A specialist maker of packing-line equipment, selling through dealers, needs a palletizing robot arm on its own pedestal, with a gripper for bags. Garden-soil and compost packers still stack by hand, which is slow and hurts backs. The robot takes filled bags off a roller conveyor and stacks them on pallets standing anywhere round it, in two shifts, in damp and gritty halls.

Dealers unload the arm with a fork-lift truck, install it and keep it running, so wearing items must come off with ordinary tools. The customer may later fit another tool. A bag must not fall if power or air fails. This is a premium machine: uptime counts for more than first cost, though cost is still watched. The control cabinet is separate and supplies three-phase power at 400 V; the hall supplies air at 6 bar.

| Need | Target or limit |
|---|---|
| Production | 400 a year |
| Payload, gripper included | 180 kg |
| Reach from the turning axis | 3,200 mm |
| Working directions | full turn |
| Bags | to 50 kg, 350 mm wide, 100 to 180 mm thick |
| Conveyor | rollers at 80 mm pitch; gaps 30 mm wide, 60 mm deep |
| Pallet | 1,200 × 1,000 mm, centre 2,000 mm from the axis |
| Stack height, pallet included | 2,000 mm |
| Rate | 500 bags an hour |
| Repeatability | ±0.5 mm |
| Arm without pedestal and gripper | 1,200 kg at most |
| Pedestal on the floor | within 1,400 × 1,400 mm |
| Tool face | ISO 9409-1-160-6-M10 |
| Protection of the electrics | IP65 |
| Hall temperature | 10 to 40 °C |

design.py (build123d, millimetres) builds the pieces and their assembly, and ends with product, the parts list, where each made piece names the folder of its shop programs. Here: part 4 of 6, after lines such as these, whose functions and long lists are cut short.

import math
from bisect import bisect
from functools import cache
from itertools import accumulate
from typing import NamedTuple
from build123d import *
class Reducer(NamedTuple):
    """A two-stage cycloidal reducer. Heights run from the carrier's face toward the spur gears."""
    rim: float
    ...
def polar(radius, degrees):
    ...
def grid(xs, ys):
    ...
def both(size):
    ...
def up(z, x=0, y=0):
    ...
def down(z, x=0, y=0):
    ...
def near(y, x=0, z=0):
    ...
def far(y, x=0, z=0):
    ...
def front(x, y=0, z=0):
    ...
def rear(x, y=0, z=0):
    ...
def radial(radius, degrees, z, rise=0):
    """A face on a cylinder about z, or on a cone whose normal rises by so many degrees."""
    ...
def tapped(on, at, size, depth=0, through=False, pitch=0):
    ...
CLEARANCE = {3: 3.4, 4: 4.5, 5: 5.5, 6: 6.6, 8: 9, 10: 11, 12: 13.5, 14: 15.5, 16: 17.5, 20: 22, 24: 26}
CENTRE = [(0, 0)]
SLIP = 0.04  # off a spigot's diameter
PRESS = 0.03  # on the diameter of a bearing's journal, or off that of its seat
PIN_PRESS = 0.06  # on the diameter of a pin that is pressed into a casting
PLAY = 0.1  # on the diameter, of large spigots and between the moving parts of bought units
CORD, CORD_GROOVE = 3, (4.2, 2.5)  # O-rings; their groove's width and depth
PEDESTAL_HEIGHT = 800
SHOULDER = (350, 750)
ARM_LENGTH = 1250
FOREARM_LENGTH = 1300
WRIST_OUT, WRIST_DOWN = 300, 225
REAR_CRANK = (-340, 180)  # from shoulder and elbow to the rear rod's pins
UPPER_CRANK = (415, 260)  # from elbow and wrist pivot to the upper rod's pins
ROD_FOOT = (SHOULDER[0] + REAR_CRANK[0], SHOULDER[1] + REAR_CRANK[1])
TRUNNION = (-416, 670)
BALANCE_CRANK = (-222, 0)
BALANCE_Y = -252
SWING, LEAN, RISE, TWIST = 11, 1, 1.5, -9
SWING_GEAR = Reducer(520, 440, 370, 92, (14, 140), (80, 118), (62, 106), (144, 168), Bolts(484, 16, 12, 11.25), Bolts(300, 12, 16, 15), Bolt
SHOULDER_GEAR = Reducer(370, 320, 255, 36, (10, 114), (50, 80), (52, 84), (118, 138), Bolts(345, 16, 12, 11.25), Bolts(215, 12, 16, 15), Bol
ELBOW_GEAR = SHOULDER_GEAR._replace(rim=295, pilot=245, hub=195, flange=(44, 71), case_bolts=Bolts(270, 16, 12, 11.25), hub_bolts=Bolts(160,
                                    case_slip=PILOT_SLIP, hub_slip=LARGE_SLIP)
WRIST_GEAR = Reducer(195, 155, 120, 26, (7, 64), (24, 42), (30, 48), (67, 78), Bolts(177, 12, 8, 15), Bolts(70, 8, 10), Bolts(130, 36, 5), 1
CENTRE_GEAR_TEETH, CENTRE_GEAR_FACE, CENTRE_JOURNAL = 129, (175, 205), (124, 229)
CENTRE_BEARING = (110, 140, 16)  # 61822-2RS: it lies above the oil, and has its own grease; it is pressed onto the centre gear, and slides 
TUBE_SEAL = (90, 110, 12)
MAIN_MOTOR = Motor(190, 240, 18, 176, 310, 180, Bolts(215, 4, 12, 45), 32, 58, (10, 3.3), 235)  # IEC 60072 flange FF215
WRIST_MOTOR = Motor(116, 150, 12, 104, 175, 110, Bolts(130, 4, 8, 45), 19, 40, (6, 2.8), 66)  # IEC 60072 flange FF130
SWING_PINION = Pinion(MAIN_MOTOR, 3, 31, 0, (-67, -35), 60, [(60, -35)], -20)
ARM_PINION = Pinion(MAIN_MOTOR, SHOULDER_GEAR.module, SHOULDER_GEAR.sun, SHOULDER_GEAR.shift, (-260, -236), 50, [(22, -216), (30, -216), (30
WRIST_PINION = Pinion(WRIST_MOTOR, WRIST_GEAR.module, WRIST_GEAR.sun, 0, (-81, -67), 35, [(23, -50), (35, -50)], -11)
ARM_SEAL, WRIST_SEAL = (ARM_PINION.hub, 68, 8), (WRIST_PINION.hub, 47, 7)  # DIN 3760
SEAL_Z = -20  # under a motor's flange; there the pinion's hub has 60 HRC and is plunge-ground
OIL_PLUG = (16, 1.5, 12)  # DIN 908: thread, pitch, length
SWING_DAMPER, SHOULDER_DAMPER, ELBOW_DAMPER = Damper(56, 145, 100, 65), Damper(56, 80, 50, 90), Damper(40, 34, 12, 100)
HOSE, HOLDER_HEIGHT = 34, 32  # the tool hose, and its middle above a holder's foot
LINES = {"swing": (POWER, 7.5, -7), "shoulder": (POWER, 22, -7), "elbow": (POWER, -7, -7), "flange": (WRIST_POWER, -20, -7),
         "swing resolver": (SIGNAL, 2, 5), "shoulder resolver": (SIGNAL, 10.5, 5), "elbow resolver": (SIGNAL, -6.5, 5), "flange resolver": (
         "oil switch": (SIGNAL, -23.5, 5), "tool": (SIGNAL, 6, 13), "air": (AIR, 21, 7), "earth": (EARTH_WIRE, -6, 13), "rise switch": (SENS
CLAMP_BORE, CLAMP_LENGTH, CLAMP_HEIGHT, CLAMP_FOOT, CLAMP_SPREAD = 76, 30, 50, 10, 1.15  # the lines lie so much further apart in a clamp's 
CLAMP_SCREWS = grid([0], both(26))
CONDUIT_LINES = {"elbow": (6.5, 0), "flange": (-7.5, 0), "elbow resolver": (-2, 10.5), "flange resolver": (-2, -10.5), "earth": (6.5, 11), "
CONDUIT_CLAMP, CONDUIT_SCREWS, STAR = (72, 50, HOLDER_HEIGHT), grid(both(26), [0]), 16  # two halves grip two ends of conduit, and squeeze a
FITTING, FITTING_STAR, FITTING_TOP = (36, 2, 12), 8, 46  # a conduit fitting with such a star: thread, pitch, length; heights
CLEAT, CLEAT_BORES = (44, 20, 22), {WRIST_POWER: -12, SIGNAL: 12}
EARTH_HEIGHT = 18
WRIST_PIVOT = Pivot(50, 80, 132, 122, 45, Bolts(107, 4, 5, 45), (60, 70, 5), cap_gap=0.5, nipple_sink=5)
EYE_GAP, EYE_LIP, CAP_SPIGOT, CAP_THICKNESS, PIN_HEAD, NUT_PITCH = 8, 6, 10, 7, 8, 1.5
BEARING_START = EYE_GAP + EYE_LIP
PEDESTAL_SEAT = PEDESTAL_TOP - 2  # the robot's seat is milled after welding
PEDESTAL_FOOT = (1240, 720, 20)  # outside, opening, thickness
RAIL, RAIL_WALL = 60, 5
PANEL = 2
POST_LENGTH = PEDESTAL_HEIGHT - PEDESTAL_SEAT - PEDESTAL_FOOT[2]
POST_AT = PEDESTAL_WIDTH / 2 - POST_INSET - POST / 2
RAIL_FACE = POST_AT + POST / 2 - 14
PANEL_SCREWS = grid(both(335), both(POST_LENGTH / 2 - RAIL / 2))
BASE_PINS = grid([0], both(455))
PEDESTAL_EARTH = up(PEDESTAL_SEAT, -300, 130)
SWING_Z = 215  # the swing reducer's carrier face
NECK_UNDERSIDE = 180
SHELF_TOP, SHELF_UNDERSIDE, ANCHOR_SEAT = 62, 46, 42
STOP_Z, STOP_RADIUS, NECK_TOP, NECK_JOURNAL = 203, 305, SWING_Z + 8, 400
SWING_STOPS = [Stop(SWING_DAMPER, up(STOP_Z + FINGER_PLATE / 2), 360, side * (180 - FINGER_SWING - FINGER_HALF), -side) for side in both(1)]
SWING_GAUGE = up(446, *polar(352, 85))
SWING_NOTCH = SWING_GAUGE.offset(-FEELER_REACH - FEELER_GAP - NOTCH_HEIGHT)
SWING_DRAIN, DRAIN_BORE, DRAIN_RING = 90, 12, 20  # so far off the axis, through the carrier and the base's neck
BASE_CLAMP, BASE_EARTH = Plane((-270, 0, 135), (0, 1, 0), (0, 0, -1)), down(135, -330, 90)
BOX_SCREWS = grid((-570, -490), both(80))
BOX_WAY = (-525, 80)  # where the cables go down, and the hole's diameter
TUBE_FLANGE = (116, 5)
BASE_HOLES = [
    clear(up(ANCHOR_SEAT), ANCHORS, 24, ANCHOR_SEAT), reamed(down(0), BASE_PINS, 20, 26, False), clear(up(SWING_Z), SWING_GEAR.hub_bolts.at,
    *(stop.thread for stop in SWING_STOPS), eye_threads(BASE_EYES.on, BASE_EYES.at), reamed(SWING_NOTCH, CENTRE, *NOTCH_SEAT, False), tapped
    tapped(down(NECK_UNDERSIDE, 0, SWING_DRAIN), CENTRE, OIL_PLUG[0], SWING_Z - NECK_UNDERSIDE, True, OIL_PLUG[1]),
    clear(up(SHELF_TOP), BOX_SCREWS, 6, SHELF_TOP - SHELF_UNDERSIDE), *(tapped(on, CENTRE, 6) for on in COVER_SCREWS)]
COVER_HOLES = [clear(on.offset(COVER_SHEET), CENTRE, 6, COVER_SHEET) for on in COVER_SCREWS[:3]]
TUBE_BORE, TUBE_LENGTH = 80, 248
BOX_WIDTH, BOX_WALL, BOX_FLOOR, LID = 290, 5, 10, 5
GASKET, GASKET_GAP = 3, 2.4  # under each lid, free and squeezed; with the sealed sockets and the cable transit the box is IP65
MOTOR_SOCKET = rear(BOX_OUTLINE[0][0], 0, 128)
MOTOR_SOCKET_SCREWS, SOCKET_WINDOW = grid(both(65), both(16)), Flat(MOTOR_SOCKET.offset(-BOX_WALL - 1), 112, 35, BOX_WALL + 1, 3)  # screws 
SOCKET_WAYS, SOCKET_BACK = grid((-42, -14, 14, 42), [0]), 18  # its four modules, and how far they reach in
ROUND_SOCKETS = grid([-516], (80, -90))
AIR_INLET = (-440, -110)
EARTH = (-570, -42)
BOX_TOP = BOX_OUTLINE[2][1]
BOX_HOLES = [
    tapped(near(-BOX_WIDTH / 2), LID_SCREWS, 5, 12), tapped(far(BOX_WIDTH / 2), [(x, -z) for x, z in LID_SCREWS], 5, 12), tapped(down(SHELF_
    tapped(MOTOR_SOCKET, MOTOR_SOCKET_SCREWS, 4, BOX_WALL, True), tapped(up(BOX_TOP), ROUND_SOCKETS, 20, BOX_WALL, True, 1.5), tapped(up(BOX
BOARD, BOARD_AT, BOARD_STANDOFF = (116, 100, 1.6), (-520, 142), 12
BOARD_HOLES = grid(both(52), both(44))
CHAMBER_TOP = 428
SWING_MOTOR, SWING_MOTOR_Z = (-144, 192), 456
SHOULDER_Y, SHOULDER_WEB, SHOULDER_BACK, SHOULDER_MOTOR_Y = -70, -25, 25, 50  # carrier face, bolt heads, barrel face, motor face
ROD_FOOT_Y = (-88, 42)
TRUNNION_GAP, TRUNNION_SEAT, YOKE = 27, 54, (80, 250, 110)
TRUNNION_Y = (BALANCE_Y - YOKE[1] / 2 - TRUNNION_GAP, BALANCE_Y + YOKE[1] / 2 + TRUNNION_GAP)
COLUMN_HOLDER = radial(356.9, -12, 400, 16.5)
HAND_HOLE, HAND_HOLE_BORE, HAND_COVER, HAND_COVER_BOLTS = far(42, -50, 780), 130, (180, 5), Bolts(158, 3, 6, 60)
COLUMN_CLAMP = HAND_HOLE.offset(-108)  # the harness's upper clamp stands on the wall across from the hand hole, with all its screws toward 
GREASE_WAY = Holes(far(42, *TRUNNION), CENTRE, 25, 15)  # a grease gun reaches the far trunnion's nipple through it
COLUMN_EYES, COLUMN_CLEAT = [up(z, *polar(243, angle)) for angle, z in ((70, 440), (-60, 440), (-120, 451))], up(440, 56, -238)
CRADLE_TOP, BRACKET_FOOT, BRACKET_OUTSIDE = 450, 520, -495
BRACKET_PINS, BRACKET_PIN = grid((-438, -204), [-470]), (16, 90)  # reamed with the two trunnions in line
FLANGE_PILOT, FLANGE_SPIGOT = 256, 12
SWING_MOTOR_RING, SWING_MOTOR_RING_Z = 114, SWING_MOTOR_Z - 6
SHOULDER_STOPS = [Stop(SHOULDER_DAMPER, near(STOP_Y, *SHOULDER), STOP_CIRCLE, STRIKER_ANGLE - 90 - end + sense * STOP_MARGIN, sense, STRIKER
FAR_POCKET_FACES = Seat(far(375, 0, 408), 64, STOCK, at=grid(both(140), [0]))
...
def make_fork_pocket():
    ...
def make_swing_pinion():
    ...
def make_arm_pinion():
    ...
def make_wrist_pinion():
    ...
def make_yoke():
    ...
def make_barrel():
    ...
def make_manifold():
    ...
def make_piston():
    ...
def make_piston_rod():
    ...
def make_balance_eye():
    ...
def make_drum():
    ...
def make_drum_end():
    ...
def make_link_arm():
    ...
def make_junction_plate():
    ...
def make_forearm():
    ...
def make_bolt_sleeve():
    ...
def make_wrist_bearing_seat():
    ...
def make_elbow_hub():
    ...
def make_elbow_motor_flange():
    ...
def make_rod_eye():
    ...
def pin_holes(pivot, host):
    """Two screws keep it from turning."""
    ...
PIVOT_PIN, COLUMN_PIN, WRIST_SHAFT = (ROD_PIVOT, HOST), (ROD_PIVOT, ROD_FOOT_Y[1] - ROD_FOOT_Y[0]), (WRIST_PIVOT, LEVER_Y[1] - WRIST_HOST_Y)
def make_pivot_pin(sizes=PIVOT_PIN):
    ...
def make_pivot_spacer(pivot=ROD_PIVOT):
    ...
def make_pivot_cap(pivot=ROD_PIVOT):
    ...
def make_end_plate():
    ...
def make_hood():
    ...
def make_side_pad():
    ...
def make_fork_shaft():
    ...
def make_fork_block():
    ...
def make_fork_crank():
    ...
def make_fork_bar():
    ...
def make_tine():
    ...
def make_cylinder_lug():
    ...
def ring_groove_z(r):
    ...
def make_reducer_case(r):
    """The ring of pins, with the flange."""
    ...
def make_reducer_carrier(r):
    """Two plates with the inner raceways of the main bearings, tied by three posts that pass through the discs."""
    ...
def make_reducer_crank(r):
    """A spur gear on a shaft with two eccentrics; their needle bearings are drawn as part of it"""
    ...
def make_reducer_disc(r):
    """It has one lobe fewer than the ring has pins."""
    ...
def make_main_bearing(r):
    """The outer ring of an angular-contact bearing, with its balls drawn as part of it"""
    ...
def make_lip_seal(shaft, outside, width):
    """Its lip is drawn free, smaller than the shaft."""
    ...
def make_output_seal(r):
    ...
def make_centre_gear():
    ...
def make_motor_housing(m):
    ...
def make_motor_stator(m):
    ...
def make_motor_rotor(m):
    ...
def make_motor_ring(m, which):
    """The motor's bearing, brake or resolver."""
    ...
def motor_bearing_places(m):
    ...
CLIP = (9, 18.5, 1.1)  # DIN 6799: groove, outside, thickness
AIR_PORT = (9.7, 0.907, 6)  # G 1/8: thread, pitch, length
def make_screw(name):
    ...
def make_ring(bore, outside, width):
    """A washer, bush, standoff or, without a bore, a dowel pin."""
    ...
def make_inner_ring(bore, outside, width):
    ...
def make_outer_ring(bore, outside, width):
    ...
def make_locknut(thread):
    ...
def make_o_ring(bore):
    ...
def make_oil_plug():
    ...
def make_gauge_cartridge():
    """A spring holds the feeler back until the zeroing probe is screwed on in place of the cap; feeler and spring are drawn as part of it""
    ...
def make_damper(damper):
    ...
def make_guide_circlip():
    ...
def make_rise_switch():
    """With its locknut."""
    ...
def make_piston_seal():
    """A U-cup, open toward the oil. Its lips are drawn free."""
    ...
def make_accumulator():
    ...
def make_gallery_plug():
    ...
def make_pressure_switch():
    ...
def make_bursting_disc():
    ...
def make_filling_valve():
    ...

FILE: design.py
@cache
def make_grommet(hole):
    with BuildPart() as part:
        turn([(hole - 6, -10), (hole + 0.6, -10), (hole + 0.6, 0), (hole + 8, 0), (hole + 8, 3), (hole - 6, 3)])
    return part.part


@cache
def make_blanking_plug(hole):
    with BuildPart() as part:
        add(make_grommet(hole))
        rods(up(0), CENTRE, hole, 3)
    return part.part


@cache
def make_harness_clamp():
    """Its hinged strap and the screw that draws it shut are drawn as part of it"""
    with BuildPart() as part:
        block(both(15), both(36), (0, CLAMP_FOOT), 6)
        block(both(12), both(12), (0, CLAMP_HEIGHT), 4)
        block(both(6), both(10), (CLAMP_HEIGHT, CLAMP_HEIGHT + CLAMP_BORE / 2 + 10))
        turn(ring(0, CLAMP_BORE + 10, *both(CLAMP_LENGTH / 2)), far(0, 0, CLAMP_HEIGHT))
        rods(far(-CLAMP_LENGTH, 0, CLAMP_HEIGHT), CENTRE, CLAMP_BORE, 2 * CLAMP_LENGTH, Mode.SUBTRACT)
        rods(up(0), CLAMP_SCREWS, CLEARANCE[8], CLAMP_FOOT, Mode.SUBTRACT)
    return part.part


def line_ways():
    """The slits by which the lines go in are left out"""
    for d, *at in LINES.values():
        rods(up(-CLAMP_LENGTH / 2), [Vector(at) * CLAMP_SPREAD], d, CLAMP_LENGTH, Mode.SUBTRACT)


@cache
def make_clamp_insert():
    """It is drawn free, larger than the clamp."""
    with BuildPart() as part:
        turn(ring(0, CLAMP_BORE + 2, *both(CLAMP_LENGTH / 2)))
        line_ways()
    return part.part


TRANSIT_RIM = 2


def make_cable_transit():
    """It is drawn free, larger than its hole."""
    d = BOX_WAY[1]
    with BuildPart() as part:
        turn([(0, -BOX_FLOOR), (d + 1.5, -BOX_FLOOR), (d + 1.5, 0), (d + 8, 0), (d + 8, TRANSIT_RIM), (0, TRANSIT_RIM)])
        line_ways()
    return part.part


@cache
def make_conduit_clamp():
    """One of two halves. The ribs that grip the conduit's corrugations are left out"""
    width, length, height = CONDUIT_CLAMP
    with BuildPart() as part:
        block(both(width / 2), both(length / 2), (0, height), 8)
        rods(far(-length, 0, height), CENTRE, HOSE, 2 * length, Mode.SUBTRACT)
        rods(up(0), CONDUIT_SCREWS, CLEARANCE[8], height, Mode.SUBTRACT)
    return part.part


@cache
def make_conduit_star():
    """It is drawn free, larger than the clamp."""
    with BuildPart() as part:
        turn(ring(0, HOSE + 1.5, *both(STAR / 2)))
        for line, at in CONDUIT_LINES.items():
            rods(up(-STAR / 2), [at], LINES[line][0], STAR, Mode.SUBTRACT)
    return part.part

def make_conduit_fitting():
    """Its cap nut, which locks the conduit and squeezes the star, is drawn as part of it"""
    d, _, length = FITTING
    with BuildPart() as part:
        turn([(0, -length), (d, -length), (d, 0), (45, 0), (45, FITTING_TOP), (0, FITTING_TOP)])
        hexagon(46, 0, FITTING_STAR)
        turn([(0, -length), (31, -length), (31, FITTING_STAR), (HOSE, FITTING_STAR), (HOSE, FITTING_TOP), (0, FITTING_TOP)], edge=0, mode=Mode.SUBTRACT)
    return part.part


@cache
def make_cable_cleat():
    """Its two halves and their liner are drawn as one"""
    width, length, height = CLEAT
    with BuildPart() as part:
        block(both(width / 2), both(length / 2), (0, height), 4)
        for d, x in CLEAT_BORES.items():
            rods(far(-length, x, height / 2), CENTRE, d, 2 * length, Mode.SUBTRACT)
        rods(up(0), CENTRE, CLEARANCE[6], height, Mode.SUBTRACT)
    return part.part


STANDOFF_THREAD = tapped(up(BOARD_STANDOFF), CENTRE, 3)


@cache
def make_standoff():
    with BuildPart() as part:
        rods(up(0), CENTRE, BOARD_LID_HOLES[0].d, BOARD_STANDOFF)
        drill([STANDOFF_THREAD])
    return part.part


@cache
def make_earth_stud():
    with BuildPart() as part:
        turn(ring(0, 6, -9, EARTH_HEIGHT))
        hexagon(10, 0, 5)
        hexagon(10, 8, 13)
    return part.part


def make_pressure_gauge():
    with BuildPart() as part:
        turn([(0, -OIL_PLUG[2]), (OIL_PLUG[0], -OIL_PLUG[2]), (OIL_PLUG[0], 8), (50, 8), (50, 32), (0, 32)])
        hexagon(22, 0, 8)
    return part.part


def make_motor_socket():
    """Its flange gasket is drawn as part of it"""
    with BuildPart() as part:
        block(both(70), both(22), (0, 4), 4)
        block(both(59), both(21), (4, 27), 6)
        block(both(56), both(18), (12, 27), 4, Mode.SUBTRACT)
        rods(up(12), grid(range(-44, 45, 8), both(7)), 2.5, 10)
        rods(up(0), MOTOR_SOCKET_SCREWS, CLEARANCE[4], 4, Mode.SUBTRACT)
        block(both(SOCKET_WINDOW.length / 2 - 1), both(SOCKET_WINDOW.width / 2 - 0.5), (-SOCKET_BACK, 0), 3)  # the frame with its modules
    return part.part


@cache
def make_round_socket():
    with BuildPart() as part:
        turn([(0, -8), (20, -8), (20, 0), (23, 0), (23, 22), (19, 22), (19, 10), (0, 10)])
        hexagon(27, 0, 6)
    return part.part


def make_air_coupling():
    with BuildPart() as part:
        turn([(0, -9), (16, -9), (16, 0), (22, 0), (22, 38), (0, 38)])
        hexagon(24, 0, 8)
        groove(10, -9, 38, inside=True)
    return part.part


JUNCTION_LID, JUNCTION_WALL = 14, 3
JUNCTION_RIM = JUNCTION[2] - JUNCTION_LID


def make_junction_box():
    with BuildPart() as part:
        block(both(JUNCTION[0] / 2), both(JUNCTION[1] / 2), (0, JUNCTION_RIM), 8)
        block(both(JUNCTION[0] / 2 - JUNCTION_WALL), both(JUNCTION[1] / 2 - JUNCTION_WALL), (JUNCTION_WALL, JUNCTION_RIM), 5, Mode.SUBTRACT)
        rods(up(0), JUNCTION_LID_SCREWS, 12, JUNCTION_RIM)
        block((24, 46), both(44), (JUNCTION_WALL, 30))  # its terminals
        rods(up(JUNCTION_RIM), JUNCTION_LID_SCREWS, 4, -14, Mode.SUBTRACT)
        rods(up(0), JUNCTION_SCREWS, CLEARANCE[5], JUNCTION_WALL, Mode.SUBTRACT)
        rods(far(-JUNCTION[1], 0, HOLDER_HEIGHT - JUNCTION_PLATE), CENTRE, HOSE + 2, 2 * JUNCTION[1], Mode.SUBTRACT)
    return part.part


def make_junction_lid():
    with BuildPart() as part:
        block(both(JUNCTION[0] / 2), both(JUNCTION[1] / 2), (0, JUNCTION_LID), 8)
        fillet(part.edges().group_by(Axis.Z)[-1], 3)
        block(both(JUNCTION[0] / 2 - 15), both(JUNCTION[1] / 2 - JUNCTION_WALL), (0, JUNCTION_LID - JUNCTION_WALL), 5, Mode.SUBTRACT)
        with Locations(*places(up(JUNCTION_LID), JUNCTION_LID_SCREWS)):
            CounterBoreHole(CLEARANCE[4] / 2, 4, 5)
    return part.part


HOLDER_FOOT = 5


@cache
def make_hose_holder():
    with BuildPart() as part:
        block(both(13), both(12), (0, HOLDER_HEIGHT), 4)
        turn(ring(0, HOSE + 14, -14, 14), far(0, 0, HOLDER_HEIGHT))
        rods(far(-20, 0, HOLDER_HEIGHT), CENTRE, HOSE + 2, 40, Mode.SUBTRACT)
        turn([(0, 0), (CLEARANCE[8], 0), (CLEARANCE[8], HOLDER_FOOT), (15, HOLDER_FOOT), (15, 70), (0, 70)], edge=0, mode=Mode.SUBTRACT)
    return part.part


CLEVIS, CYLINDER_BODY, CYLINDER_HALF, CYLINDER_BORE = 40, (27, 154), 38, 63
CAP_PORT, ROD_PORT = far(CYLINDER_HALF, 0, 42), far(CYLINDER_HALF, 0, 144)
CHECK_VALVE, CHECK_INLET = (16, 30), (20, 0, 18)


def clevis(z0, z1, pin, slot):
    block(both(CLEVIS / 2), both(12), (z0, z1))
    block(both(PLATE / 2 + PLAY), both(12), slot, mode=Mode.SUBTRACT)
    rods(front(-CLEVIS, 0, pin), CENTRE, CLEVIS_PIN + 0.06, 2 * CLEVIS, Mode.SUBTRACT)


@cache
def make_fork_cylinder():
    with BuildPart() as part:
        block(both(CYLINDER_HALF), both(CYLINDER_HALF), CYLINDER_BODY, 6)
        clevis(-13, CYLINDER_BODY[0], 0, (-13, CYLINDER_BODY[0]))
        turn([(0, 120 - CYLINDER_STROKE), (CYLINDER_BORE, 120 - CYLINDER_STROKE), (CYLINDER_BORE, 138), (16, 138), (16, CYLINDER_BODY[1]), (0, CYLINDER_BODY[1])], edge=0, mode=Mode.SUBTRACT)
        rods(CAP_PORT, CENTRE, AIR_PORT[0], -AIR_PORT[2] - 2, Mode.SUBTRACT)
    return part.part


@cache
def make_check_valve():
    with BuildPart() as part:
        turn([(0, -AIR_PORT[2]), (AIR_PORT[0], -AIR_PORT[2]), (AIR_PORT[0], 0), (CHECK_VALVE[0], 0), CHECK_VALVE, (0, CHECK_VALVE[1])])
        rods(front(0, *CHECK_INLET[1:]), CENTRE, 12, CHECK_INLET[0])
    return part.part


@cache
def make_clevis_pin():
    with BuildPart() as part:
        turn([(0, -3), (18, -3), (18, 0), (CLEVIS_PIN, 0), (CLEVIS_PIN, CLEVIS + 4), (0, CLEVIS + 4)])
        groove(CLIP[0], CLEVIS + PLAY, CLEVIS + PLAY + CLIP[2] + 0.05)
    return part.part


@cache
def make_clevis_clip():
    with BuildPart() as part:
        turn(ring(*CLIP[:2], 0, CLIP[2]), edge=0)
        block((0, CLIP[1]), both(0.42 * CLIP[0]), (0, CLIP[2]), mode=Mode.SUBTRACT)
    return part.part


@cache
def make_tang_nut():
    with BuildPart() as part:
        hexagon(13, 0, 6.8)
        turn([(0, 6.8), (12.2, 6.8), (12.2, 8.3), (10.4, 9.2), (0, 9.2)], edge=0)
        groove(8, 0, 9.2, inside=True)
    return part.part


@cache
def make_fork_cylinder_rod():
    with BuildPart() as part:
        turn([(0, 120), (CYLINDER_BORE - PLAY, 120), (CYLINDER_BORE - PLAY, 138), (16 - PLAY, 138), (16 - PLAY, CYLINDER_LENGTH - 30), (0, CYLINDER_LENGTH - 30)])
        clevis(CYLINDER_LENGTH - 38, CYLINDER_LENGTH + 12, CYLINDER_LENGTH, (CYLINDER_LENGTH - 24, CYLINDER_LENGTH + 12))
    return part.part


PAD_GUIDES, PAD_YOKE = grid([0], both(44)), 12
PAD_CYLINDER_END = FRAME_UNDER - PAD_CYLINDER[2]
PAD_PISTON = (PAD_CYLINDER_END + 25, PAD_CYLINDER_END + 45)


def make_pad_cylinder():
    with BuildPart() as part:
        block(both(PAD_CYLINDER[0] / 2), both(PAD_CYLINDER[1] / 2), (PAD_CYLINDER_END, FRAME_UNDER), 4)
        turn([(0, PAD_CYLINDER_END), (16, PAD_CYLINDER_END), (16, PAD_PISTON[0]), (32, PAD_PISTON[0]), (32, PAD_PISTON[1] + PAD_STROKE), (0, PAD_PISTON[1] + PAD_STROKE)], edge=0, mode=Mode.SUBTRACT)
        rods(up(PAD_CYLINDER_END), PAD_GUIDES, 25, PAD_CYLINDER[2], Mode.SUBTRACT)
        rods(up(FRAME_UNDER), PAD_CYLINDER_SCREWS, 8, -18, Mode.SUBTRACT)
    return part.part


def make_pad_cylinder_rod():
    with BuildPart() as part:
        block(both(22), both(60), (PAD_Z, PAD_Z + PAD_YOKE), 4)
        turn([(0, PAD_Z + 2), (16 - PLAY, PAD_Z + 2), (16 - PLAY, PAD_PISTON[0]), (32 - PLAY, PAD_PISTON[0]), (32 - PLAY, PAD_PISTON[1]), (0, PAD_PISTON[1])])
        rods(up(PAD_Z), PAD_GUIDES, 25 - PLAY, FRAME_UNDER - PAD_Z - PAD_STROKE - 5)
        rods(up(PAD_Z), PAD_SCREWS, 6, PAD_YOKE, Mode.SUBTRACT)
    return part.part


VALVE_FOOT, VALVES = 10, (-30, 0, 30)


def make_valve_island():
    with BuildPart() as part:
        block(both(45), both(63), (0, VALVE_FOOT), 3)
        block(both(45), both(47), (0, 36), 3)
        for y in VALVES:
            block(both(48), (y - 11, y + 11), (36, 66), 2)
            block((-48, -20), (y - 10, y + 10), (66, 92), 3)
        rods(up(0), VALVE_SCREWS, CLEARANCE[5], VALVE_FOOT, Mode.SUBTRACT)
    return part.part


# ---------------------------------------------------------------- where everything stands
class Gearing(NamedTuple):
    """A reducer in its place, with its case turned against its carrier by an angle."""
    sizes: Reducer
    carrier: Location
    angle: float

    @property
    def case(self):
        return self.carrier * Rot(0, 0, self.angle)

    @property
    def throw(self):
        return self.angle * self.sizes.pins.count

    @property
    def sun_angle(self):
        return -self.throw * self.sizes.planet / self.sizes.sun

    @property
    def sun(self):
        return self.carrier * Rot(0, 0, self.sun_angle)

    @property
    def cranks(self):
        return [self.carrier * Pos(*at) * Rot(0, 0, self.throw) for at in self.sizes.cranks.at]

    @property
    def discs(self):
        r = self.sizes
        return [self.carrier * Pos(*polar(r.eccentricity, self.throw + half), z) * Rot(0, 0, half) for half, z in ((0, r.discs[0]), (180, sum(r.discs) / 2))]

    @property
    def bearings(self):
        return [self.case * on.location for on in (down(self.sizes.discs[0]), up(self.sizes.discs[1]))]

    @property
    def seal(self):
        return self.case * Pos(0, 0, self.sizes.case[0])

    @property
    def case_ring(self):
        return self.case * Pos(0, 0, ring_groove_z(self.sizes))

    @property
    def face_ring(self):
        return self.carrier * Pos(0, 0, CORD_GROOVE[1] / 2)

    @property
    def case_screws(self):
        return spots(self.case, down(self.sizes.flange[0]), self.sizes.case_bolts.at)


def spots(frame, on, at=CENTRE):
    return [frame * place for place in places(on, at)]


def over(frame, holes, grip=0):
    """The places of the screws for these holes, their heads a grip above the holes' face."""
    return spots(frame, holes.on.offset(grip), holes.at)


def lifted(frames, height):
    return [frame * Pos(0, 0, height) for frame in frames]


def point(frame, *xyz):
    return (frame * Pos(*xyz)).position


def way(frame, x=0, y=0, z=0):
    return (point(frame, x, y, z) - frame.position).normalized()


BASE = Pos(0, 0, PEDESTAL_HEIGHT)
COLUMN = BASE * Rot(0, 0, SWING)
ARM = COLUMN * Pos(SHOULDER[0], 0, SHOULDER[1]) * Rot(0, -LEAN, 0)
LEVER = ARM * Pos(0, 0, ARM_LENGTH) * Rot(0, LEAN, 0)
FOREARM = LEVER * Rot(0, -RISE, 0)
WRIST = FOREARM * Pos(FOREARM_LENGTH, 0, 0) * Rot(0, RISE, 0)
TOOL = WRIST * Pos(WRIST_OUT, 0, -WRIST_DOWN) * Rot(0, 0, TWIST)
REAR_ROD = COLUMN * Pos(ROD_FOOT[0], REAR_ROD_Y, ROD_FOOT[1]) * Rot(0, -LEAN, 0)
UPPER_ROD = LEVER * Pos(UPPER_CRANK[0], UPPER_ROD_Y, UPPER_CRANK[1]) * Rot(0, -RISE, 0)
SIDES = [Rot(0, 0, 90 * k) for k in range(4)]
PANELS = [side * near(-RAIL_FACE, 0, PEDESTAL_FOOT[2] + POST_LENGTH / 2).location for side in SIDES]
NEAR_LID, FAR_LID = BASE * near(-BOX_WIDTH / 2 - GASKET_GAP).location, BASE * near(BOX_WIDTH / 2 + GASKET_GAP + LID).location
TRANSIT = BASE * Plane((BOX_WAY[0], 0, SHELF_TOP), (0, 1, 0), (0, 0, -1)).location
BOARD_PLACE = FAR_LID * Pos(*BOARD_AT, BOARD_STANDOFF)
PEDESTAL_PLATE = BASE * Pos(0, 0, -PEDESTAL_SEAT)
FINGER = BASE * Pos(0, 0, STOP_Z) * Rot(0, 0, 180)
CLAMPS = [BASE * BASE_CLAMP.location, COLUMN * COLUMN_CLAMP.location * Rot(0, 0, 180)]
INSERTS = [clamp * far(0, 0, CLAMP_HEIGHT).location * Rot(0, 0, angle) for clamp, angle in zip(CLAMPS, (0, -90))]
EARTHS = [BASE * Pos(*EARTH, SHELF_TOP + BOX_FLOOR), BASE * BASE_EARTH.location, PEDESTAL_PLATE * PEDESTAL_EARTH.location, ARM * ARM_EARTH.location]
CONDUIT_CLAMPS, CONDUIT_FITTING = [ARM * on.location for on in (DISH_CLAMP, CUP_CLAMP)], FOREARM * HARNESS_IN.location
STARS = [*(clamp * far(0, 0, CONDUIT_CLAMP[2]).location for clamp in CONDUIT_CLAMPS), CONDUIT_FITTING * down(FITTING_STAR + STAR / 2).location * Rot(0, 0, -90)]
CLEATS = [COLUMN * COLUMN_CLEAT.location * Rot(0, 0, 180), FOREARM * FOREARM_CLEAT.location * Rot(0, 0, -90), WRIST * WRIST_CLEAT.location * Rot(0, 0, -90)]
POCKET_OUT = POCKET_PLATE + POCKET[1] / 2
POCKETS = [COLUMN * Pos(POCKET_X, BRACKET_OUTSIDE - POCKET_OUT, POCKET_Z), COLUMN * Pos(0, FAR_POCKET_FACES.on.origin.Y + POCKET_OUT, POCKET_Z)]
POCKET_WASHERS = over(COLUMN, BRACKET_HOLES[2], POCKET_PLATE) + over(COLUMN, FAR_POCKET_FACES, POCKET_PLATE)
JUNCTION_FOOT = ARM * near(ARM_PAD_Y).location
JUNCTION_BOX = JUNCTION_FOOT * Pos(*JUNCTION_AT, JUNCTION_PLATE)

SWING_SET = Gearing(SWING_GEAR, BASE * Pos(0, 0, SWING_Z), SWING)
SHOULDER_SET = Gearing(SHOULDER_GEAR, COLUMN * near(SHOULDER_Y, *SHOULDER).location, LEAN)
ELBOW_SET = Gearing(ELBOW_GEAR, ARM * far(ELBOW_Y, 0, ARM_LENGTH).location, LEAN - RISE)
WRIST_SET = Gearing(WRIST_GEAR, TOOL * Pos(0, 0, TOOL_PLATE), -TWIST)
MESH = math.degrees(math.atan2(SWING_MOTOR[1], SWING_MOTOR[0]))
SWING_STAGE = CENTRE_GEAR_TEETH / SWING_PINION.teeth
SHOULDER_PLATE, ELBOW_PLATE, WRIST_PLATE = COLUMN * far(SHOULDER_MOTOR_Y, *SHOULDER).location, FOREARM * far(ELBOW_MOTOR_Y).location, WRIST * Pos(WRIST_OUT, 0, WRIST_MOTOR_Z)
MOTORS = [COLUMN * Pos(*SWING_MOTOR, SWING_MOTOR_Z) * Rot(0, 0, -90), SHOULDER_PLATE * Rot(0, 0, 90), ELBOW_PLATE]
ROTORS = [COLUMN * Pos(*SWING_MOTOR, SWING_MOTOR_Z) * Rot(0, 0, MESH + 180 + 180 / SWING_PINION.teeth - (SWING_SET.sun_angle - SWING - MESH) * SWING_STAGE),
          SHOULDER_SET.sun * down(SHOULDER_Y - SHOULDER_MOTOR_Y).location, ELBOW_SET.sun * Pos(0, 0, ELBOW_MOTOR_Y - ELBOW_Y)]
SMALL_MOTOR, SMALL_ROTOR = WRIST_PLATE * Rot(0, 0, 180), WRIST_SET.sun * Pos(0, 0, WRIST_MOTOR_Z - WRIST_GEAR_Z)
HUB = FOREARM * far(0).location

BALANCE_LINE = Vector(SHOULDER) + Vector(BALANCE_CRANK).rotate(Axis.Z, LEAN) - Vector(TRUNNION)
BALANCE = COLUMN * Pos(TRUNNION[0], BALANCE_Y, TRUNNION[1]) * Rot(0, math.degrees(math.atan2(BALANCE_LINE.X, BALANCE_LINE.Y)), 0)
BALANCE_EYE = BALANCE * Plane((0, 0, BALANCE_LINE.length), (0, 0, -1), (0, 1, 0)).location
BALANCE_ROD = BALANCE * Pos(0, 0, BALANCE_LINE.length - BALANCE_EYE_LENGTH)
TRUNNIONS = [COLUMN * side(y, *TRUNNION).location for side, y in zip((far, near), TRUNNION_Y)]
ROD_EYES = [UPPER_ROD * far(0).location, UPPER_ROD * far(0, FOREARM_LENGTH).location * Rot(0, 0, 180)]

# The rod pivots in turn: on the column, the lever's rear, the lever's front, the wrist's horn, the link arm's crank
PIVOTS = [COLUMN * far(ROD_FOOT_Y[1], *ROD_FOOT).location, LEVER * near(LEVER_Y[0], *REAR_CRANK).location, LEVER * far(LEVER_Y[1], *UPPER_CRANK).location,
          WRIST * far(LEVER_Y[1], *UPPER_CRANK).location, ARM * far(EAR_Y, *BALANCE_CRANK).location]
CAPS = [*(REAR_ROD * on.location for on in REAR_ROD_MOUTHS), *lifted([*ROD_EYES, BALANCE_EYE], EYE_HALF)]
PIVOT_BEARINGS, TRUNNION_BEARINGS = lifted(PIVOTS, BEARING_START), lifted(TRUNNIONS, TRUNNION_COLLAR)
WRIST_PIN, WRIST_CAP = WRIST * near(WRIST_HOST_Y).location, FOREARM * near(-WRIST_PIVOT.eye / 2, FOREARM_LENGTH).location
PIN_HEADS = [place * pin_holes(*sizes)[0].on.location for place, sizes in zip([*PIVOTS, WRIST_PIN], [COLUMN_PIN, *[PIVOT_PIN] * 4, WRIST_SHAFT])]
SWING_DAMPERS, SHOULDER_DAMPERS = [BASE * stop.seat.location for stop in SWING_STOPS], [COLUMN * stop.seat.location for stop in SHOULDER_STOPS]
NIPPLES = PIN_HEADS[:-1] + lifted(PIN_HEADS[-1:], -WRIST_PIVOT.nipple_sink) + [place * down(-TRUNNION_SEAT).location for place in TRUNNIONS]
HOLDERS = [*spots(ARM, near(ARM_PAD_Y), ARM_HOLDERS), *(place * Rot(0, 0, -94) for place in spots(FOREARM, near(FOREARM_PAD_Y), FOREARM_HOLDERS) + spots(WRIST, WRIST_HOLDER)),
           COLUMN * COLUMN_HOLDER.location * Rot(0, 0, 90), WRIST * WRIST_FAR_HOLDER.location * Rot(0, 0, 90), TOOL * Pos(*FRAME_HOLDER, FRAME_TOP) * Rot(0, 0, 140)]
OIL_PLUGS = [*spots(COLUMN, up(SWING_PLUG_Z), SWING_PLUGS), *spots(SHOULDER_PLATE, up(0), SHOULDER_PLUGS), *(FOREARM * on.location for on in ELBOW_PLUGS), TOOL * down(DRAIN_Z).location,
             ARM * near(DISH_Y, *DISH_DRAIN).location, BASE * down(NECK_UNDERSIDE, 0, SWING_DRAIN).location]
CARTRIDGES = [COLUMN * SWING_GAUGE.location, COLUMN * SHOULDER_GAUGE.location, ARM * near(GAUGE_EAR_Y, *GAUGE_EAR).location, WRIST * WRIST_GAUGE.location]

HALVES = [TOOL, TOOL * Rot(0, 0, 180)]
SHEETS = [half * Rot(0, 0, -90) for half in HALVES]
FORKS = [half * Pos(0, -SHAFT_Y, SHAFT_Z) for half in HALVES]
BARS = [fork * Pos(0, -BAR_GAP - BAR[0] / 2, 0) for fork in FORKS]
FORK_BARS = [BARS[0], BARS[1] * Rot(0, 0, 180)]  # both long ends point forward
CYLINDERS = [half * near(LUG_Y, CRANK_X, LUG_Z).location for half in HALVES]
CLEVIS_PINS = [place * front(-CLEVIS / 2, 0, z).location for z in (0, CYLINDER_LENGTH) for place in CYLINDERS]
CHECK_VALVES = [place * CAP_PORT.location * Rot(0, 0, angle) for place, angle in zip(CYLINDERS, (180, 0))]
FORK_BEARINGS = [fork * on.location for fork in FORKS for on in (rear(-END_X), front(END_X))]

SCREWS = {
    "Panel screw": "ISO7380 M5x10", "Anchor bolt": "ISO4017 M24x70", "Cover screw": "ISO7380 M6x12", "Housing screw": "ISO4762 M6x25", "Lid screw": "ISO4762 M5x16", "Board screw": "ISO4762 M3x6",
    "Socket screw": "ISO4762 M4x10", "Clamp screw": "ISO4762 M8x20", "Hand hole screw": "ISO4762 M6x16", "Swing case screw": "ISO4762 M12x60", "Swing carrier screw": "ISO4762 M16x60",
    "Shoulder case screw": "ISO4762 M12x50", "Shoulder carrier screw": "ISO4762 M16x70", "Elbow case screw": "ISO4762 M12x220", "Elbow carrier screw": "ISO4762 M14x60",
    "Wrist case screw": "ISO4762 M8x65", "Wrist carrier screw": "ISO4762 M10x20", "Motor screw": "ISO4762 M12x35", "Wrist motor screw": "ISO4762 M8x25", "Pinion set screw": "ISO4026 M6x8",
    "Shoulder flange screw": "ISO4762 M10x40", "Elbow flange screw": "ISO4762 M10x60", "Bracket screw": "ISO4762 M16x90", "Pocket bolt": "ISO4017 M20x50",
    "Drum screw": "ISO7380 M6x10", "Junction plate screw": "ISO4762 M8x20", "Junction box screw": "ISO4762 M5x8", "Junction lid screw": "ISO4762 M4x20",
    "Holder screw": "ISO4762 M8x20", "Ring screw": "ISO4762 M6x16", "Cap screw": "ISO4762 M5x16", "Adapter screw": "ISO4762 M10x30", "Frame screw": "ISO4762 M10x35", "Gripper screw": "ISO4762 M8x30",
    "Valve screw": "ISO4762 M5x20", "Hood screw": "ISO7380 M5x12", "Side pad screw": "ISO7380 M5x12", "Top pad screw": "ISO7380 M6x12", "Bar screw": "ISO4762 M8x55", "Tine screw": "ISO4762 M8x30",
    "Pin screw": "ISO4762 M6x20", "Tang bolt": "ISO7380 M8x50", "Conduit screw": "ISO4762 M8x80", "Cleat screw": "ISO7380 M6x30"}

if __name__ == "__main__":
    post, rail, panel, cover, gasket, sleeve, tine = make_pedestal_post(), make_pedestal_rail(), make_pedestal_panel(), make_base_cover(), make_lid_gasket(), make_bolt_sleeve(), make_tine()
    arm_pinion, trunnion_pin, pivot_pin, pivot_spacer, pivot_cap, rod_eye = make_arm_pinion(), make_trunnion_pin(), make_pivot_pin(), make_pivot_spacer(), make_pivot_cap(), make_rod_eye()
    end_plate, hood, side_pad, fork_shaft, fork_block, fork_crank, fork_bar, lug = make_end_plate(), make_hood(), make_side_pad(), make_fork_shaft(), make_fork_block(), make_fork_crank(), make_fork_bar(), make_cylinder_lug()
    assembly = Compound(children=[
        Pos(0, 0, 0) * make_pedestal_foot(),  # Pedestal foot-1
        *[side * Pos(-POST_AT, -POST_AT, PEDESTAL_FOOT[2]) * post for side in SIDES],  # Pedestal post
        *[place * Pos(0, y, -RAIL / 2) * Rot(-90, 0, 0) * rail for place in PANELS for y in both(POST_LENGTH / 2 - RAIL / 2)],  # Pedestal rail
        PEDESTAL_PLATE * make_pedestal_top(),  # Pedestal top-1
        *[place * panel for place in PANELS],  # Pedestal panel
        *[place * make_screw("Panel screw") for side in PANELS for place in spots(side, up(PANEL), PANEL_SCREWS)],  # Panel screw

        BASE * make_base(),  # Base-1
        *[place * make_ring(0, 20, 40) for place in spots(BASE, up(-20), BASE_PINS)],  # Base pin
        *[place * make_ring(25, 44, 4) for place in over(BASE, BASE_HOLES[0])],  # Anchor washer
        *[place * make_screw("Anchor bolt") for place in over(BASE, BASE_HOLES[0], 4)],  # Anchor bolt
        *[BASE * side * cover for side in SIDES[::2]],  # Base cover
        *[BASE * side * holes.on.location * make_screw("Cover screw") for side in SIDES[::2] for holes in COVER_HOLES],  # Cover screw
        BASE * make_connector_housing(),  # Connector housing-1
        *[place * make_screw("Housing screw") for place in spots(BASE, down(SHELF_UNDERSIDE), BOX_SCREWS)],  # Housing screw
        *[BASE * near(y + GASKET / 2).location * gasket for y in both((BOX_WIDTH + GASKET_GAP) / 2)],  # Lid gasket
        NEAR_LID * make_connector_lid(),  # Connector lid-1
        FAR_LID * make_board_lid(),  # Board lid-1
        *[place * make_screw("Lid screw") for holes in BOX_HOLES[:2] for place in over(BASE, holes, GASKET_GAP + LID)],  # Lid screw
        *[place * make_standoff() for place in spots(BOARD_PLACE, up(-BOARD_STANDOFF), BOARD_HOLES)],  # Standoff
        BOARD_PLACE * make_resolver_board(),  # Resolver board-1
        *[place * make_screw("Board screw") for place in spots(BOARD_PLACE, up(BOARD[2]), BOARD_HOLES)],  # Board screw
        BASE * MOTOR_SOCKET.location * make_motor_socket(),  # Motor socket-1
        *[place * make_screw("Socket screw") for place in spots(BASE, MOTOR_SOCKET.offset(4), MOTOR_SOCKET_SCREWS)],  # Socket screw
        BASE * Pos(*ROUND_SOCKETS[0], BOX_TOP) * make_round_socket(),  # Round socket-1
        BASE * Pos(*ROUND_SOCKETS[1], BOX_TOP) * make_round_socket(),  # Tool socket-1
        BASE * Pos(*AIR_INLET, BOX_TOP) * make_air_coupling(),  # Air coupling-1
        *[place * make_earth_stud() for place in EARTHS],  # Earth stud
        TRANSIT * make_cable_transit(),  # Cable transit-1
        SWING_SET.carrier * make_cable_tube(),  # Cable tube-1
        *[SWING_SET.carrier * on.location * make_grommet(TUBE_BORE) for on in (down(-TUBE_FLANGE[1]), up(TUBE_LENGTH))],  # Tube grommet
        *[place * make_harness_clamp() for place in CLAMPS],  # Harness clamp
        *[place * make_clamp_insert() for place in INSERTS],  # Clamp insert
        *[place * make_screw("Clamp screw") for clamp in CLAMPS for place in spots(clamp, up(CLAMP_FOOT), CLAMP_SCREWS)],  # Clamp screw
        *[clamp * on.location * make_conduit_clamp() for clamp in CONDUIT_CLAMPS for on in (up(0), down(2 * CONDUIT_CLAMP[2]))],  # Conduit clamp
        *[place * make_screw("Conduit screw") for clamp in CONDUIT_CLAMPS for place in spots(clamp, up(2 * CONDUIT_CLAMP[2]), CONDUIT_SCREWS)],  # Conduit screw
        CONDUIT_FITTING * make_conduit_fitting(),  # Conduit fitting-1
        *[place * make_conduit_star() for place in STARS],  # Conduit star

        *[place * make_cable_cleat() for place in CLEATS],  # Cable cleat
        *[place * make_screw("Cleat screw") for place in lifted(CLEATS, CLEAT[2])],  # Cleat screw
        FINGER * Pos(0, 0, PLAY) * make_stop_finger(),  # Stop finger-1
        *[place * make_damper(SWING_DAMPER) for place in SWING_DAMPERS],  # Swing damper
        *[place * make_damper(SHOULDER_DAMPER) for place in SHOULDER_DAMPERS],  # Shoulder damper
        ARM * ELBOW_STOP.seat.location * make_damper(ELBOW_DAMPER),  # Elbow damper-1
        FOREARM * RISE_SWITCH.location * make_rise_switch(),  # Rise switch-1

        SWING_SET.case * make_reducer_case(SWING_GEAR),  # Swing reducer case-1
        SWING_SET.carrier * make_reducer_carrier(SWING_GEAR),  # Swing reducer carrier-1
        *[place * make_reducer_crank(SWING_GEAR) for place in SWING_SET.cranks],  # Swing reducer crank
        *[place * make_reducer_disc(SWING_GEAR) for place in SWING_SET.discs],  # Swing reducer disc
        *[place * make_main_bearing(SWING_GEAR) for place in SWING_SET.bearings],  # Swing main bearing
        SWING_SET.seal * make_output_seal(SWING_GEAR),  # Swing output seal-1
        SWING_SET.case_ring * make_o_ring(SWING_GEAR.pilot - 2 * CORD_GROOVE[1]),  # Swing case O-ring-1
        SWING_SET.face_ring * make_o_ring(SWING_GEAR.face_ring),  # Swing face O-ring-1
        SWING_SET.face_ring * Pos(0, SWING_DRAIN) * make_o_ring(DRAIN_RING),  # Swing drain O-ring-1
        *[place * make_screw("Swing case screw") for place in SWING_SET.case_screws],  # Swing case screw
        SHOULDER_SET.case * make_reducer_case(SHOULDER_GEAR),  # Shoulder reducer case-1
        SHOULDER_SET.carrier * make_reducer_carrier(SHOULDER_GEAR),  # Shoulder reducer carrier-1
        *[place * make_reducer_crank(SHOULDER_GEAR) for place in SHOULDER_SET.cranks],  # Shoulder reducer crank
        *[place * make_reducer_disc(SHOULDER_GEAR) for place in SHOULDER_SET.discs],  # Shoulder reducer disc
        *[place * make_main_bearing(SHOULDER_GEAR) for place in SHOULDER_SET.bearings],  # Shoulder main bearing
        SHOULDER_SET.seal * make_output_seal(SHOULDER_GEAR),  # Shoulder output seal-1
        SHOULDER_SET.case_ring * make_o_ring(SHOULDER_GEAR.pilot - 2 * CORD_GROOVE[1]),  # Shoulder case O-ring-1
        SHOULDER_SET.face_ring * make_o_ring(SHOULDER_GEAR.face_ring),  # Shoulder face O-ring-1
        *[place * make_screw("Shoulder case screw") for place in SHOULDER_SET.case_screws],  # Shoulder case screw
        ELBOW_SET.case * make_reducer_case(ELBOW_GEAR),  # Elbow reducer case-1
        ELBOW_SET.carrier * make_reducer_carrier(ELBOW_GEAR),  # Elbow reducer carrier-1
        *[place * make_reducer_crank(ELBOW_GEAR) for place in ELBOW_SET.cranks],  # Elbow reducer crank
        *[place * make_reducer_disc(ELBOW_GEAR) for place in ELBOW_SET.discs],  # Elbow reducer disc
        *[place * make_main_bearing(ELBOW_GEAR) for place in ELBOW_SET.bearings],  # Elbow main bearing
        ELBOW_SET.seal * make_output_seal(ELBOW_GEAR),  # Elbow output seal-1
        ELBOW_SET.case_ring * make_o_ring(ELBOW_GEAR.pilot - 2 * CORD_GROOVE[1]),  # Elbow case O-ring-1
        ELBOW_SET.face_ring * make_o_ring(ELBOW_GEAR.face_ring),  # Elbow face O-ring-1
        *[place * make_screw("Elbow case screw") for place in ELBOW_SET.case_screws],  # Elbow case screw
        WRIST_SET.case * make_reducer_case(WRIST_GEAR),  # Wrist reducer case-1
        WRIST_SET.carrier * make_reducer_carrier(WRIST_GEAR),  # Wrist reducer carrier-1
        *[place * make_reducer_crank(WRIST_GEAR) for place in WRIST_SET.cranks],  # Wrist reducer crank
        *[place * make_reducer_disc(WRIST_GEAR) for place in WRIST_SET.discs],  # Wrist reducer disc
        *[place * make_main_bearing(WRIST_GEAR) for place in WRIST_SET.bearings],  # Wrist main bearing
        WRIST_SET.seal * make_output_seal(WRIST_GEAR),  # Wrist output seal-1
        WRIST_SET.case_ring * make_o_ring(WRIST_GEAR.pilot - 2 * CORD_GROOVE[1]),  # Wrist case O-ring-1
        WRIST_SET.face_ring * make_o_ring(WRIST_GEAR.face_ring),  # Wrist face O-ring-1
        *[place * make_screw("Wrist case screw") for place in WRIST_SET.case_screws],  # Wrist case screw
        *[place * make_screw("Swing carrier screw") for place in spots(BASE, down(NECK_UNDERSIDE), SWING_GEAR.hub_bolts.at)],  # Swing carrier screw
        *[place * make_screw("Shoulder carrier screw") for place in spots(COLUMN, far(SHOULDER_WEB, *SHOULDER), SHOULDER_GEAR.hub_bolts.at)],  # Shoulder carrier screw
        *[place * make_screw("Elbow carrier screw") for place in spots(ARM, near(CUP_FLOOR, 0, ARM_LENGTH), ELBOW_GEAR.hub_bolts.at)],  # Elbow carrier screw
        *[place * make_screw("Wrist carrier screw") for place in over(TOOL, TOOL_FLANGE_HOLES[2])],  # Wrist carrier screw
        SWING_SET.sun * make_centre_gear(),  # Centre gear-1
        COLUMN * Pos(0, 0, CHAMBER_TOP) * make_inner_ring(*CENTRE_BEARING),  # Centre bearing inner ring-1
        COLUMN * Pos(0, 0, CHAMBER_TOP) * make_outer_ring(*CENTRE_BEARING),  # Centre bearing outer ring-1
        COLUMN * down(CHAMBER_TOP + CENTRE_BEARING[2] + 2 + TUBE_SEAL[2]).location * make_lip_seal(*TUBE_SEAL),  # Tube seal-1

        *[place * make_motor_housing(MAIN_MOTOR) for place in MOTORS],  # Motor housing
        *[place * make_motor_stator(MAIN_MOTOR) for place in MOTORS],  # Motor stator
        *[place * make_motor_rotor(MAIN_MOTOR) for place in ROTORS],  # Motor rotor
        *[place * seat * make_motor_ring(MAIN_MOTOR, "bearing") for place in MOTORS for seat in motor_bearing_places(MAIN_MOTOR)],  # Motor bearing
        *[place * make_motor_ring(MAIN_MOTOR, "brake") for place in MOTORS],  # Motor brake
        *[place * make_motor_ring(MAIN_MOTOR, "resolver") for place in MOTORS],  # Motor resolver
        *[place * make_screw("Motor screw") for motor in MOTORS for place in spots(motor, up(MAIN_MOTOR.flange), MAIN_MOTOR.bolts.at)],  # Motor screw
        SMALL_MOTOR * make_motor_housing(WRIST_MOTOR),  # Wrist motor housing-1
        SMALL_MOTOR * make_motor_stator(WRIST_MOTOR),  # Wrist motor stator-1
        SMALL_ROTOR * make_motor_rotor(WRIST_MOTOR),  # Wrist motor rotor-1
        *[SMALL_MOTOR * seat * make_motor_ring(WRIST_MOTOR, "bearing") for seat in motor_bearing_places(WRIST_MOTOR)],  # Wrist motor bearing
        SMALL_MOTOR * make_motor_ring(WRIST_MOTOR, "brake"),  # Wrist motor brake-1
        SMALL_MOTOR * make_motor_ring(WRIST_MOTOR, "resolver"),  # Wrist motor resolver-1
        *[place * make_screw("Wrist motor screw") for place in spots(SMALL_MOTOR, up(WRIST_MOTOR.flange), WRIST_MOTOR.bolts.at)],  # Wrist motor screw
        ROTORS[0] * make_swing_pinion(),  # Swing pinion-1
        *[place * arm_pinion for place in ROTORS[1:]],  # Arm pinion
        SMALL_ROTOR * make_wrist_pinion(),  # Wrist pinion-1
        *[place * rear(-p.motor.shaft / 2 - 8 + SLIP / 4, 0, p.set_screw).location * make_screw("Pinion set screw") for place, p in zip([*ROTORS, SMALL_ROTOR], (SWING_PINION, ARM_PINION, ARM_PINION, WRIST_PINION))],  # Pinion set screw
        *[place * down(SEAL_Z).location * make_lip_seal(*ARM_SEAL) for place in (SHOULDER_PLATE, ELBOW_PLATE)],  # Input seal
        WRIST_PLATE * down(SEAL_Z).location * make_lip_seal(*WRIST_SEAL),  # Wrist input seal-1
        *[place * make_oil_plug() for place in OIL_PLUGS],  # Oil plug
        *[place * make_gallery_plug() for place in spots(WRIST_PLATE, up(0), WRIST_PLUGS) + spots(ARM, DISH_VENT.offset(-3))],  # Filler plug
        *[place * make_gauge_cartridge() for place in CARTRIDGES],  # Gauge cartridge
        *[place * make_notch_post() for place in (BASE * SWING_NOTCH.location, FOREARM * ELBOW_NOTCH.location)],  # Notch post

        COLUMN * make_column(),  # Column-1
        COLUMN * Pos(STOP_RADIUS, 0, PEG_Z) * make_stop_peg(),  # Stop peg-1
        COLUMN * HAND_HOLE.location * make_hand_hole_cover(),  # Hand hole cover-1
        *[place * make_screw("Hand hole screw") for place in spots(COLUMN, HAND_HOLE.offset(HAND_COVER[1]), HAND_COVER_BOLTS.at)],  # Hand hole screw
        SHOULDER_PLATE * make_shoulder_motor_flange(),  # Shoulder motor flange-1
        SHOULDER_PLATE * Pos(0, 0, SHOULDER_RING_Z) * make_o_ring(FLANGE_PILOT - 2 * CORD_GROOVE[1]),  # Shoulder flange O-ring-1
        COLUMN * Pos(*SWING_MOTOR, SWING_MOTOR_RING_Z + CORD_GROOVE[1] / 2) * make_o_ring(SWING_MOTOR_RING),  # Swing motor O-ring-1
        *[place * make_screw("Shoulder flange screw") for place in over(SHOULDER_PLATE, SHOULDER_FLANGE_HOLES[0])],  # Shoulder flange screw
        COLUMN * make_trunnion_bracket(),  # Trunnion bracket-1
        *[place * make_screw("Bracket screw") for place in over(COLUMN, BRACKET_HOLES[0])],  # Bracket screw
        *[place * make_ring(0, BRACKET_PIN[0] + PRESS, BRACKET_PIN[1]) for place in spots(COLUMN, up(BRACKET_FOOT - BRACKET_PIN[1]), BRACKET_PINS)],  # Bracket pin
        *[place * trunnion_pin for place in TRUNNIONS],  # Trunnion pin
        COLUMN * near(BRACKET_OUTSIDE).location * make_near_pocket_plate(),  # Near pocket plate-1
        COLUMN * near(FAR_POCKET_FACES.on.origin.Y + POCKET_PLATE).location * make_far_pocket_plate(),  # Far pocket plate-1
        *[place * make_fork_pocket() for place in POCKETS],  # Fork pocket
        *[place * make_ring(21, 37, 3) for place in POCKET_WASHERS],  # Pocket washer
        *[place * make_screw("Pocket bolt") for place in lifted(POCKET_WASHERS, 3)],  # Pocket bolt

        BALANCE * make_yoke(),  # Yoke-1
        *[place * make_inner_ring(*TRUNNION_BEARING) for place in TRUNNION_BEARINGS],  # Trunnion bearing inner ring
        *[place * make_outer_ring(*TRUNNION_BEARING) for place in TRUNNION_BEARINGS],  # Trunnion bearing outer ring
        *[place * down(TRUNNION_GAP + TRUNNION_SEAL[2]).location * make_lip_seal(*TRUNNION_SEAL) for place in TRUNNIONS],  # Trunnion seal
        COLUMN * GREASE_WAY.on.location * make_blanking_plug(GREASE_WAY.d),  # Grease way plug-1
        BALANCE * make_barrel(),  # Barrel-1
        BALANCE * down(-YOKE[0] / 2).location * make_locknut(75),  # Barrel nut-1
        BALANCE * make_manifold(),  # Manifold-1
        BALANCE * down(ROD_SEAL_Z[1]).location * make_lip_seal(*ROD_SEAL),  # Rod seal-1
        BALANCE * Pos(0, 0, GUIDE_Z) * make_ring(ROD_GUIDE[0], ROD_GUIDE[1] + PIN_PRESS, ROD_GUIDE[2]),  # Rod guide-1
        BALANCE * down(GUIDE_Z - PLAY).location * make_guide_circlip(),  # Guide circlip-1
        BALANCE * Pos(0, 0, WIPER_Z) * make_lip_seal(*ROD_WIPER),  # Rod wiper-1
        *[BALANCE * on.offset(-1).location * make_gallery_plug() for on in GALLERIES],  # Gallery plug
        *[place * make_accumulator() for place in spots(BALANCE, down(MANIFOLD_Z), ACCUMULATORS)],  # Accumulator
        BALANCE * Pos(*ACCUMULATORS[0], MANIFOLD_FACE) * make_pressure_gauge(),  # Pressure gauge-1
        BALANCE * Pos(*ACCUMULATORS[1], MANIFOLD_FACE) * make_filling_valve(),  # Filling valve-1
        BALANCE * Pos(*SAFETY_PORTS[0], MANIFOLD_FACE) * make_pressure_switch(),  # Pressure switch-1
        BALANCE * Pos(*SAFETY_PORTS[1], MANIFOLD_FACE) * make_bursting_disc(),  # Bursting disc-1
        BALANCE * Pos(0, 0, NOSE_RING_Z) * make_o_ring(NOSE - 2 * CORD_GROOVE[1]),  # Barrel O-ring-1
        BALANCE * make_drum(),  # Drum-1
        BALANCE * Pos(0, 0, DRUM_END_Z) * make_drum_end(),  # Drum end-1
        *[BALANCE * radial(DRUM / 2, 45 + 90 * k, DRUM_SCREW_Z).location * make_screw("Drum screw") for k in range(4)],  # Drum screw
        BALANCE_ROD * make_piston_rod(),  # Piston rod-1
        BALANCE_ROD * Pos(0, 0, -ROD_LENGTH) * make_piston(),  # Piston-1
        BALANCE_ROD * Pos(0, 0, PISTON_SEAL_Z - ROD_LENGTH) * make_piston_seal(),  # Piston seal-1
        *[BALANCE_ROD * Pos(0, 0, z - ROD_LENGTH) * make_ring(*GUIDE_BAND) for z in GUIDE_BAND_Z],  # Guide band
        BALANCE_EYE * make_balance_eye(),  # Balance eye-1

        ARM * make_link_arm(),  # Link arm-1
        JUNCTION_FOOT * make_junction_plate(),  # Junction plate-1
        *[place * make_screw("Junction plate screw") for place in spots(JUNCTION_FOOT, up(JUNCTION_PLATE), JUNCTION_PLATE_SCREWS)],  # Junction plate screw
        JUNCTION_BOX * make_junction_box(),  # Junction box-1
        *[place * make_screw("Junction box screw") for place in spots(JUNCTION_BOX, up(JUNCTION_WALL), JUNCTION_SCREWS)],  # Junction box screw
        JUNCTION_BOX * Pos(0, 0, JUNCTION_RIM) * make_junction_lid(),  # Junction lid-1
        *[place * make_screw("Junction lid screw") for place in spots(JUNCTION_BOX, up(JUNCTION[2] - 5), JUNCTION_LID_SCREWS)],  # Junction lid screw
        *[place * make_hose_holder() for place in HOLDERS],  # Hose holder
        *[place * make_screw("Holder screw") for place in lifted(HOLDERS, HOLDER_FOOT)],  # Holder screw

        FOREARM * make_forearm(),  # Forearm-1
        *[place * sleeve for place in spots(HUB, up(0), ELBOW_GEAR.case_bolts.at)],  # Bolt sleeve
        WRIST_CAP * Pos(0, 0, -EYE_GAP - WRIST_PIVOT.eye) * make_wrist_bearing_seat(),  # Wrist bearing seat-1
        HUB * make_elbow_hub(),  # Elbow hub-1
        HUB * Pos(0, 0, HUB_RING_Y) * make_o_ring(ELBOW_GEAR.pilot - 2 * CORD_GROOVE[1]),  # Elbow case O-ring-2
        ELBOW_PLATE * make_elbow_motor_flange(),  # Elbow motor flange-1
        ELBOW_PLATE * Pos(0, 0, ELBOW_RING_Z) * make_o_ring(HUB_BORE - 2 * CORD_GROOVE[1]),  # Elbow flange O-ring-1
        FOREARM * HARNESS_OUT.offset(-0.6).location * make_grommet(HARNESS_HOLE),  # Forearm grommet-1
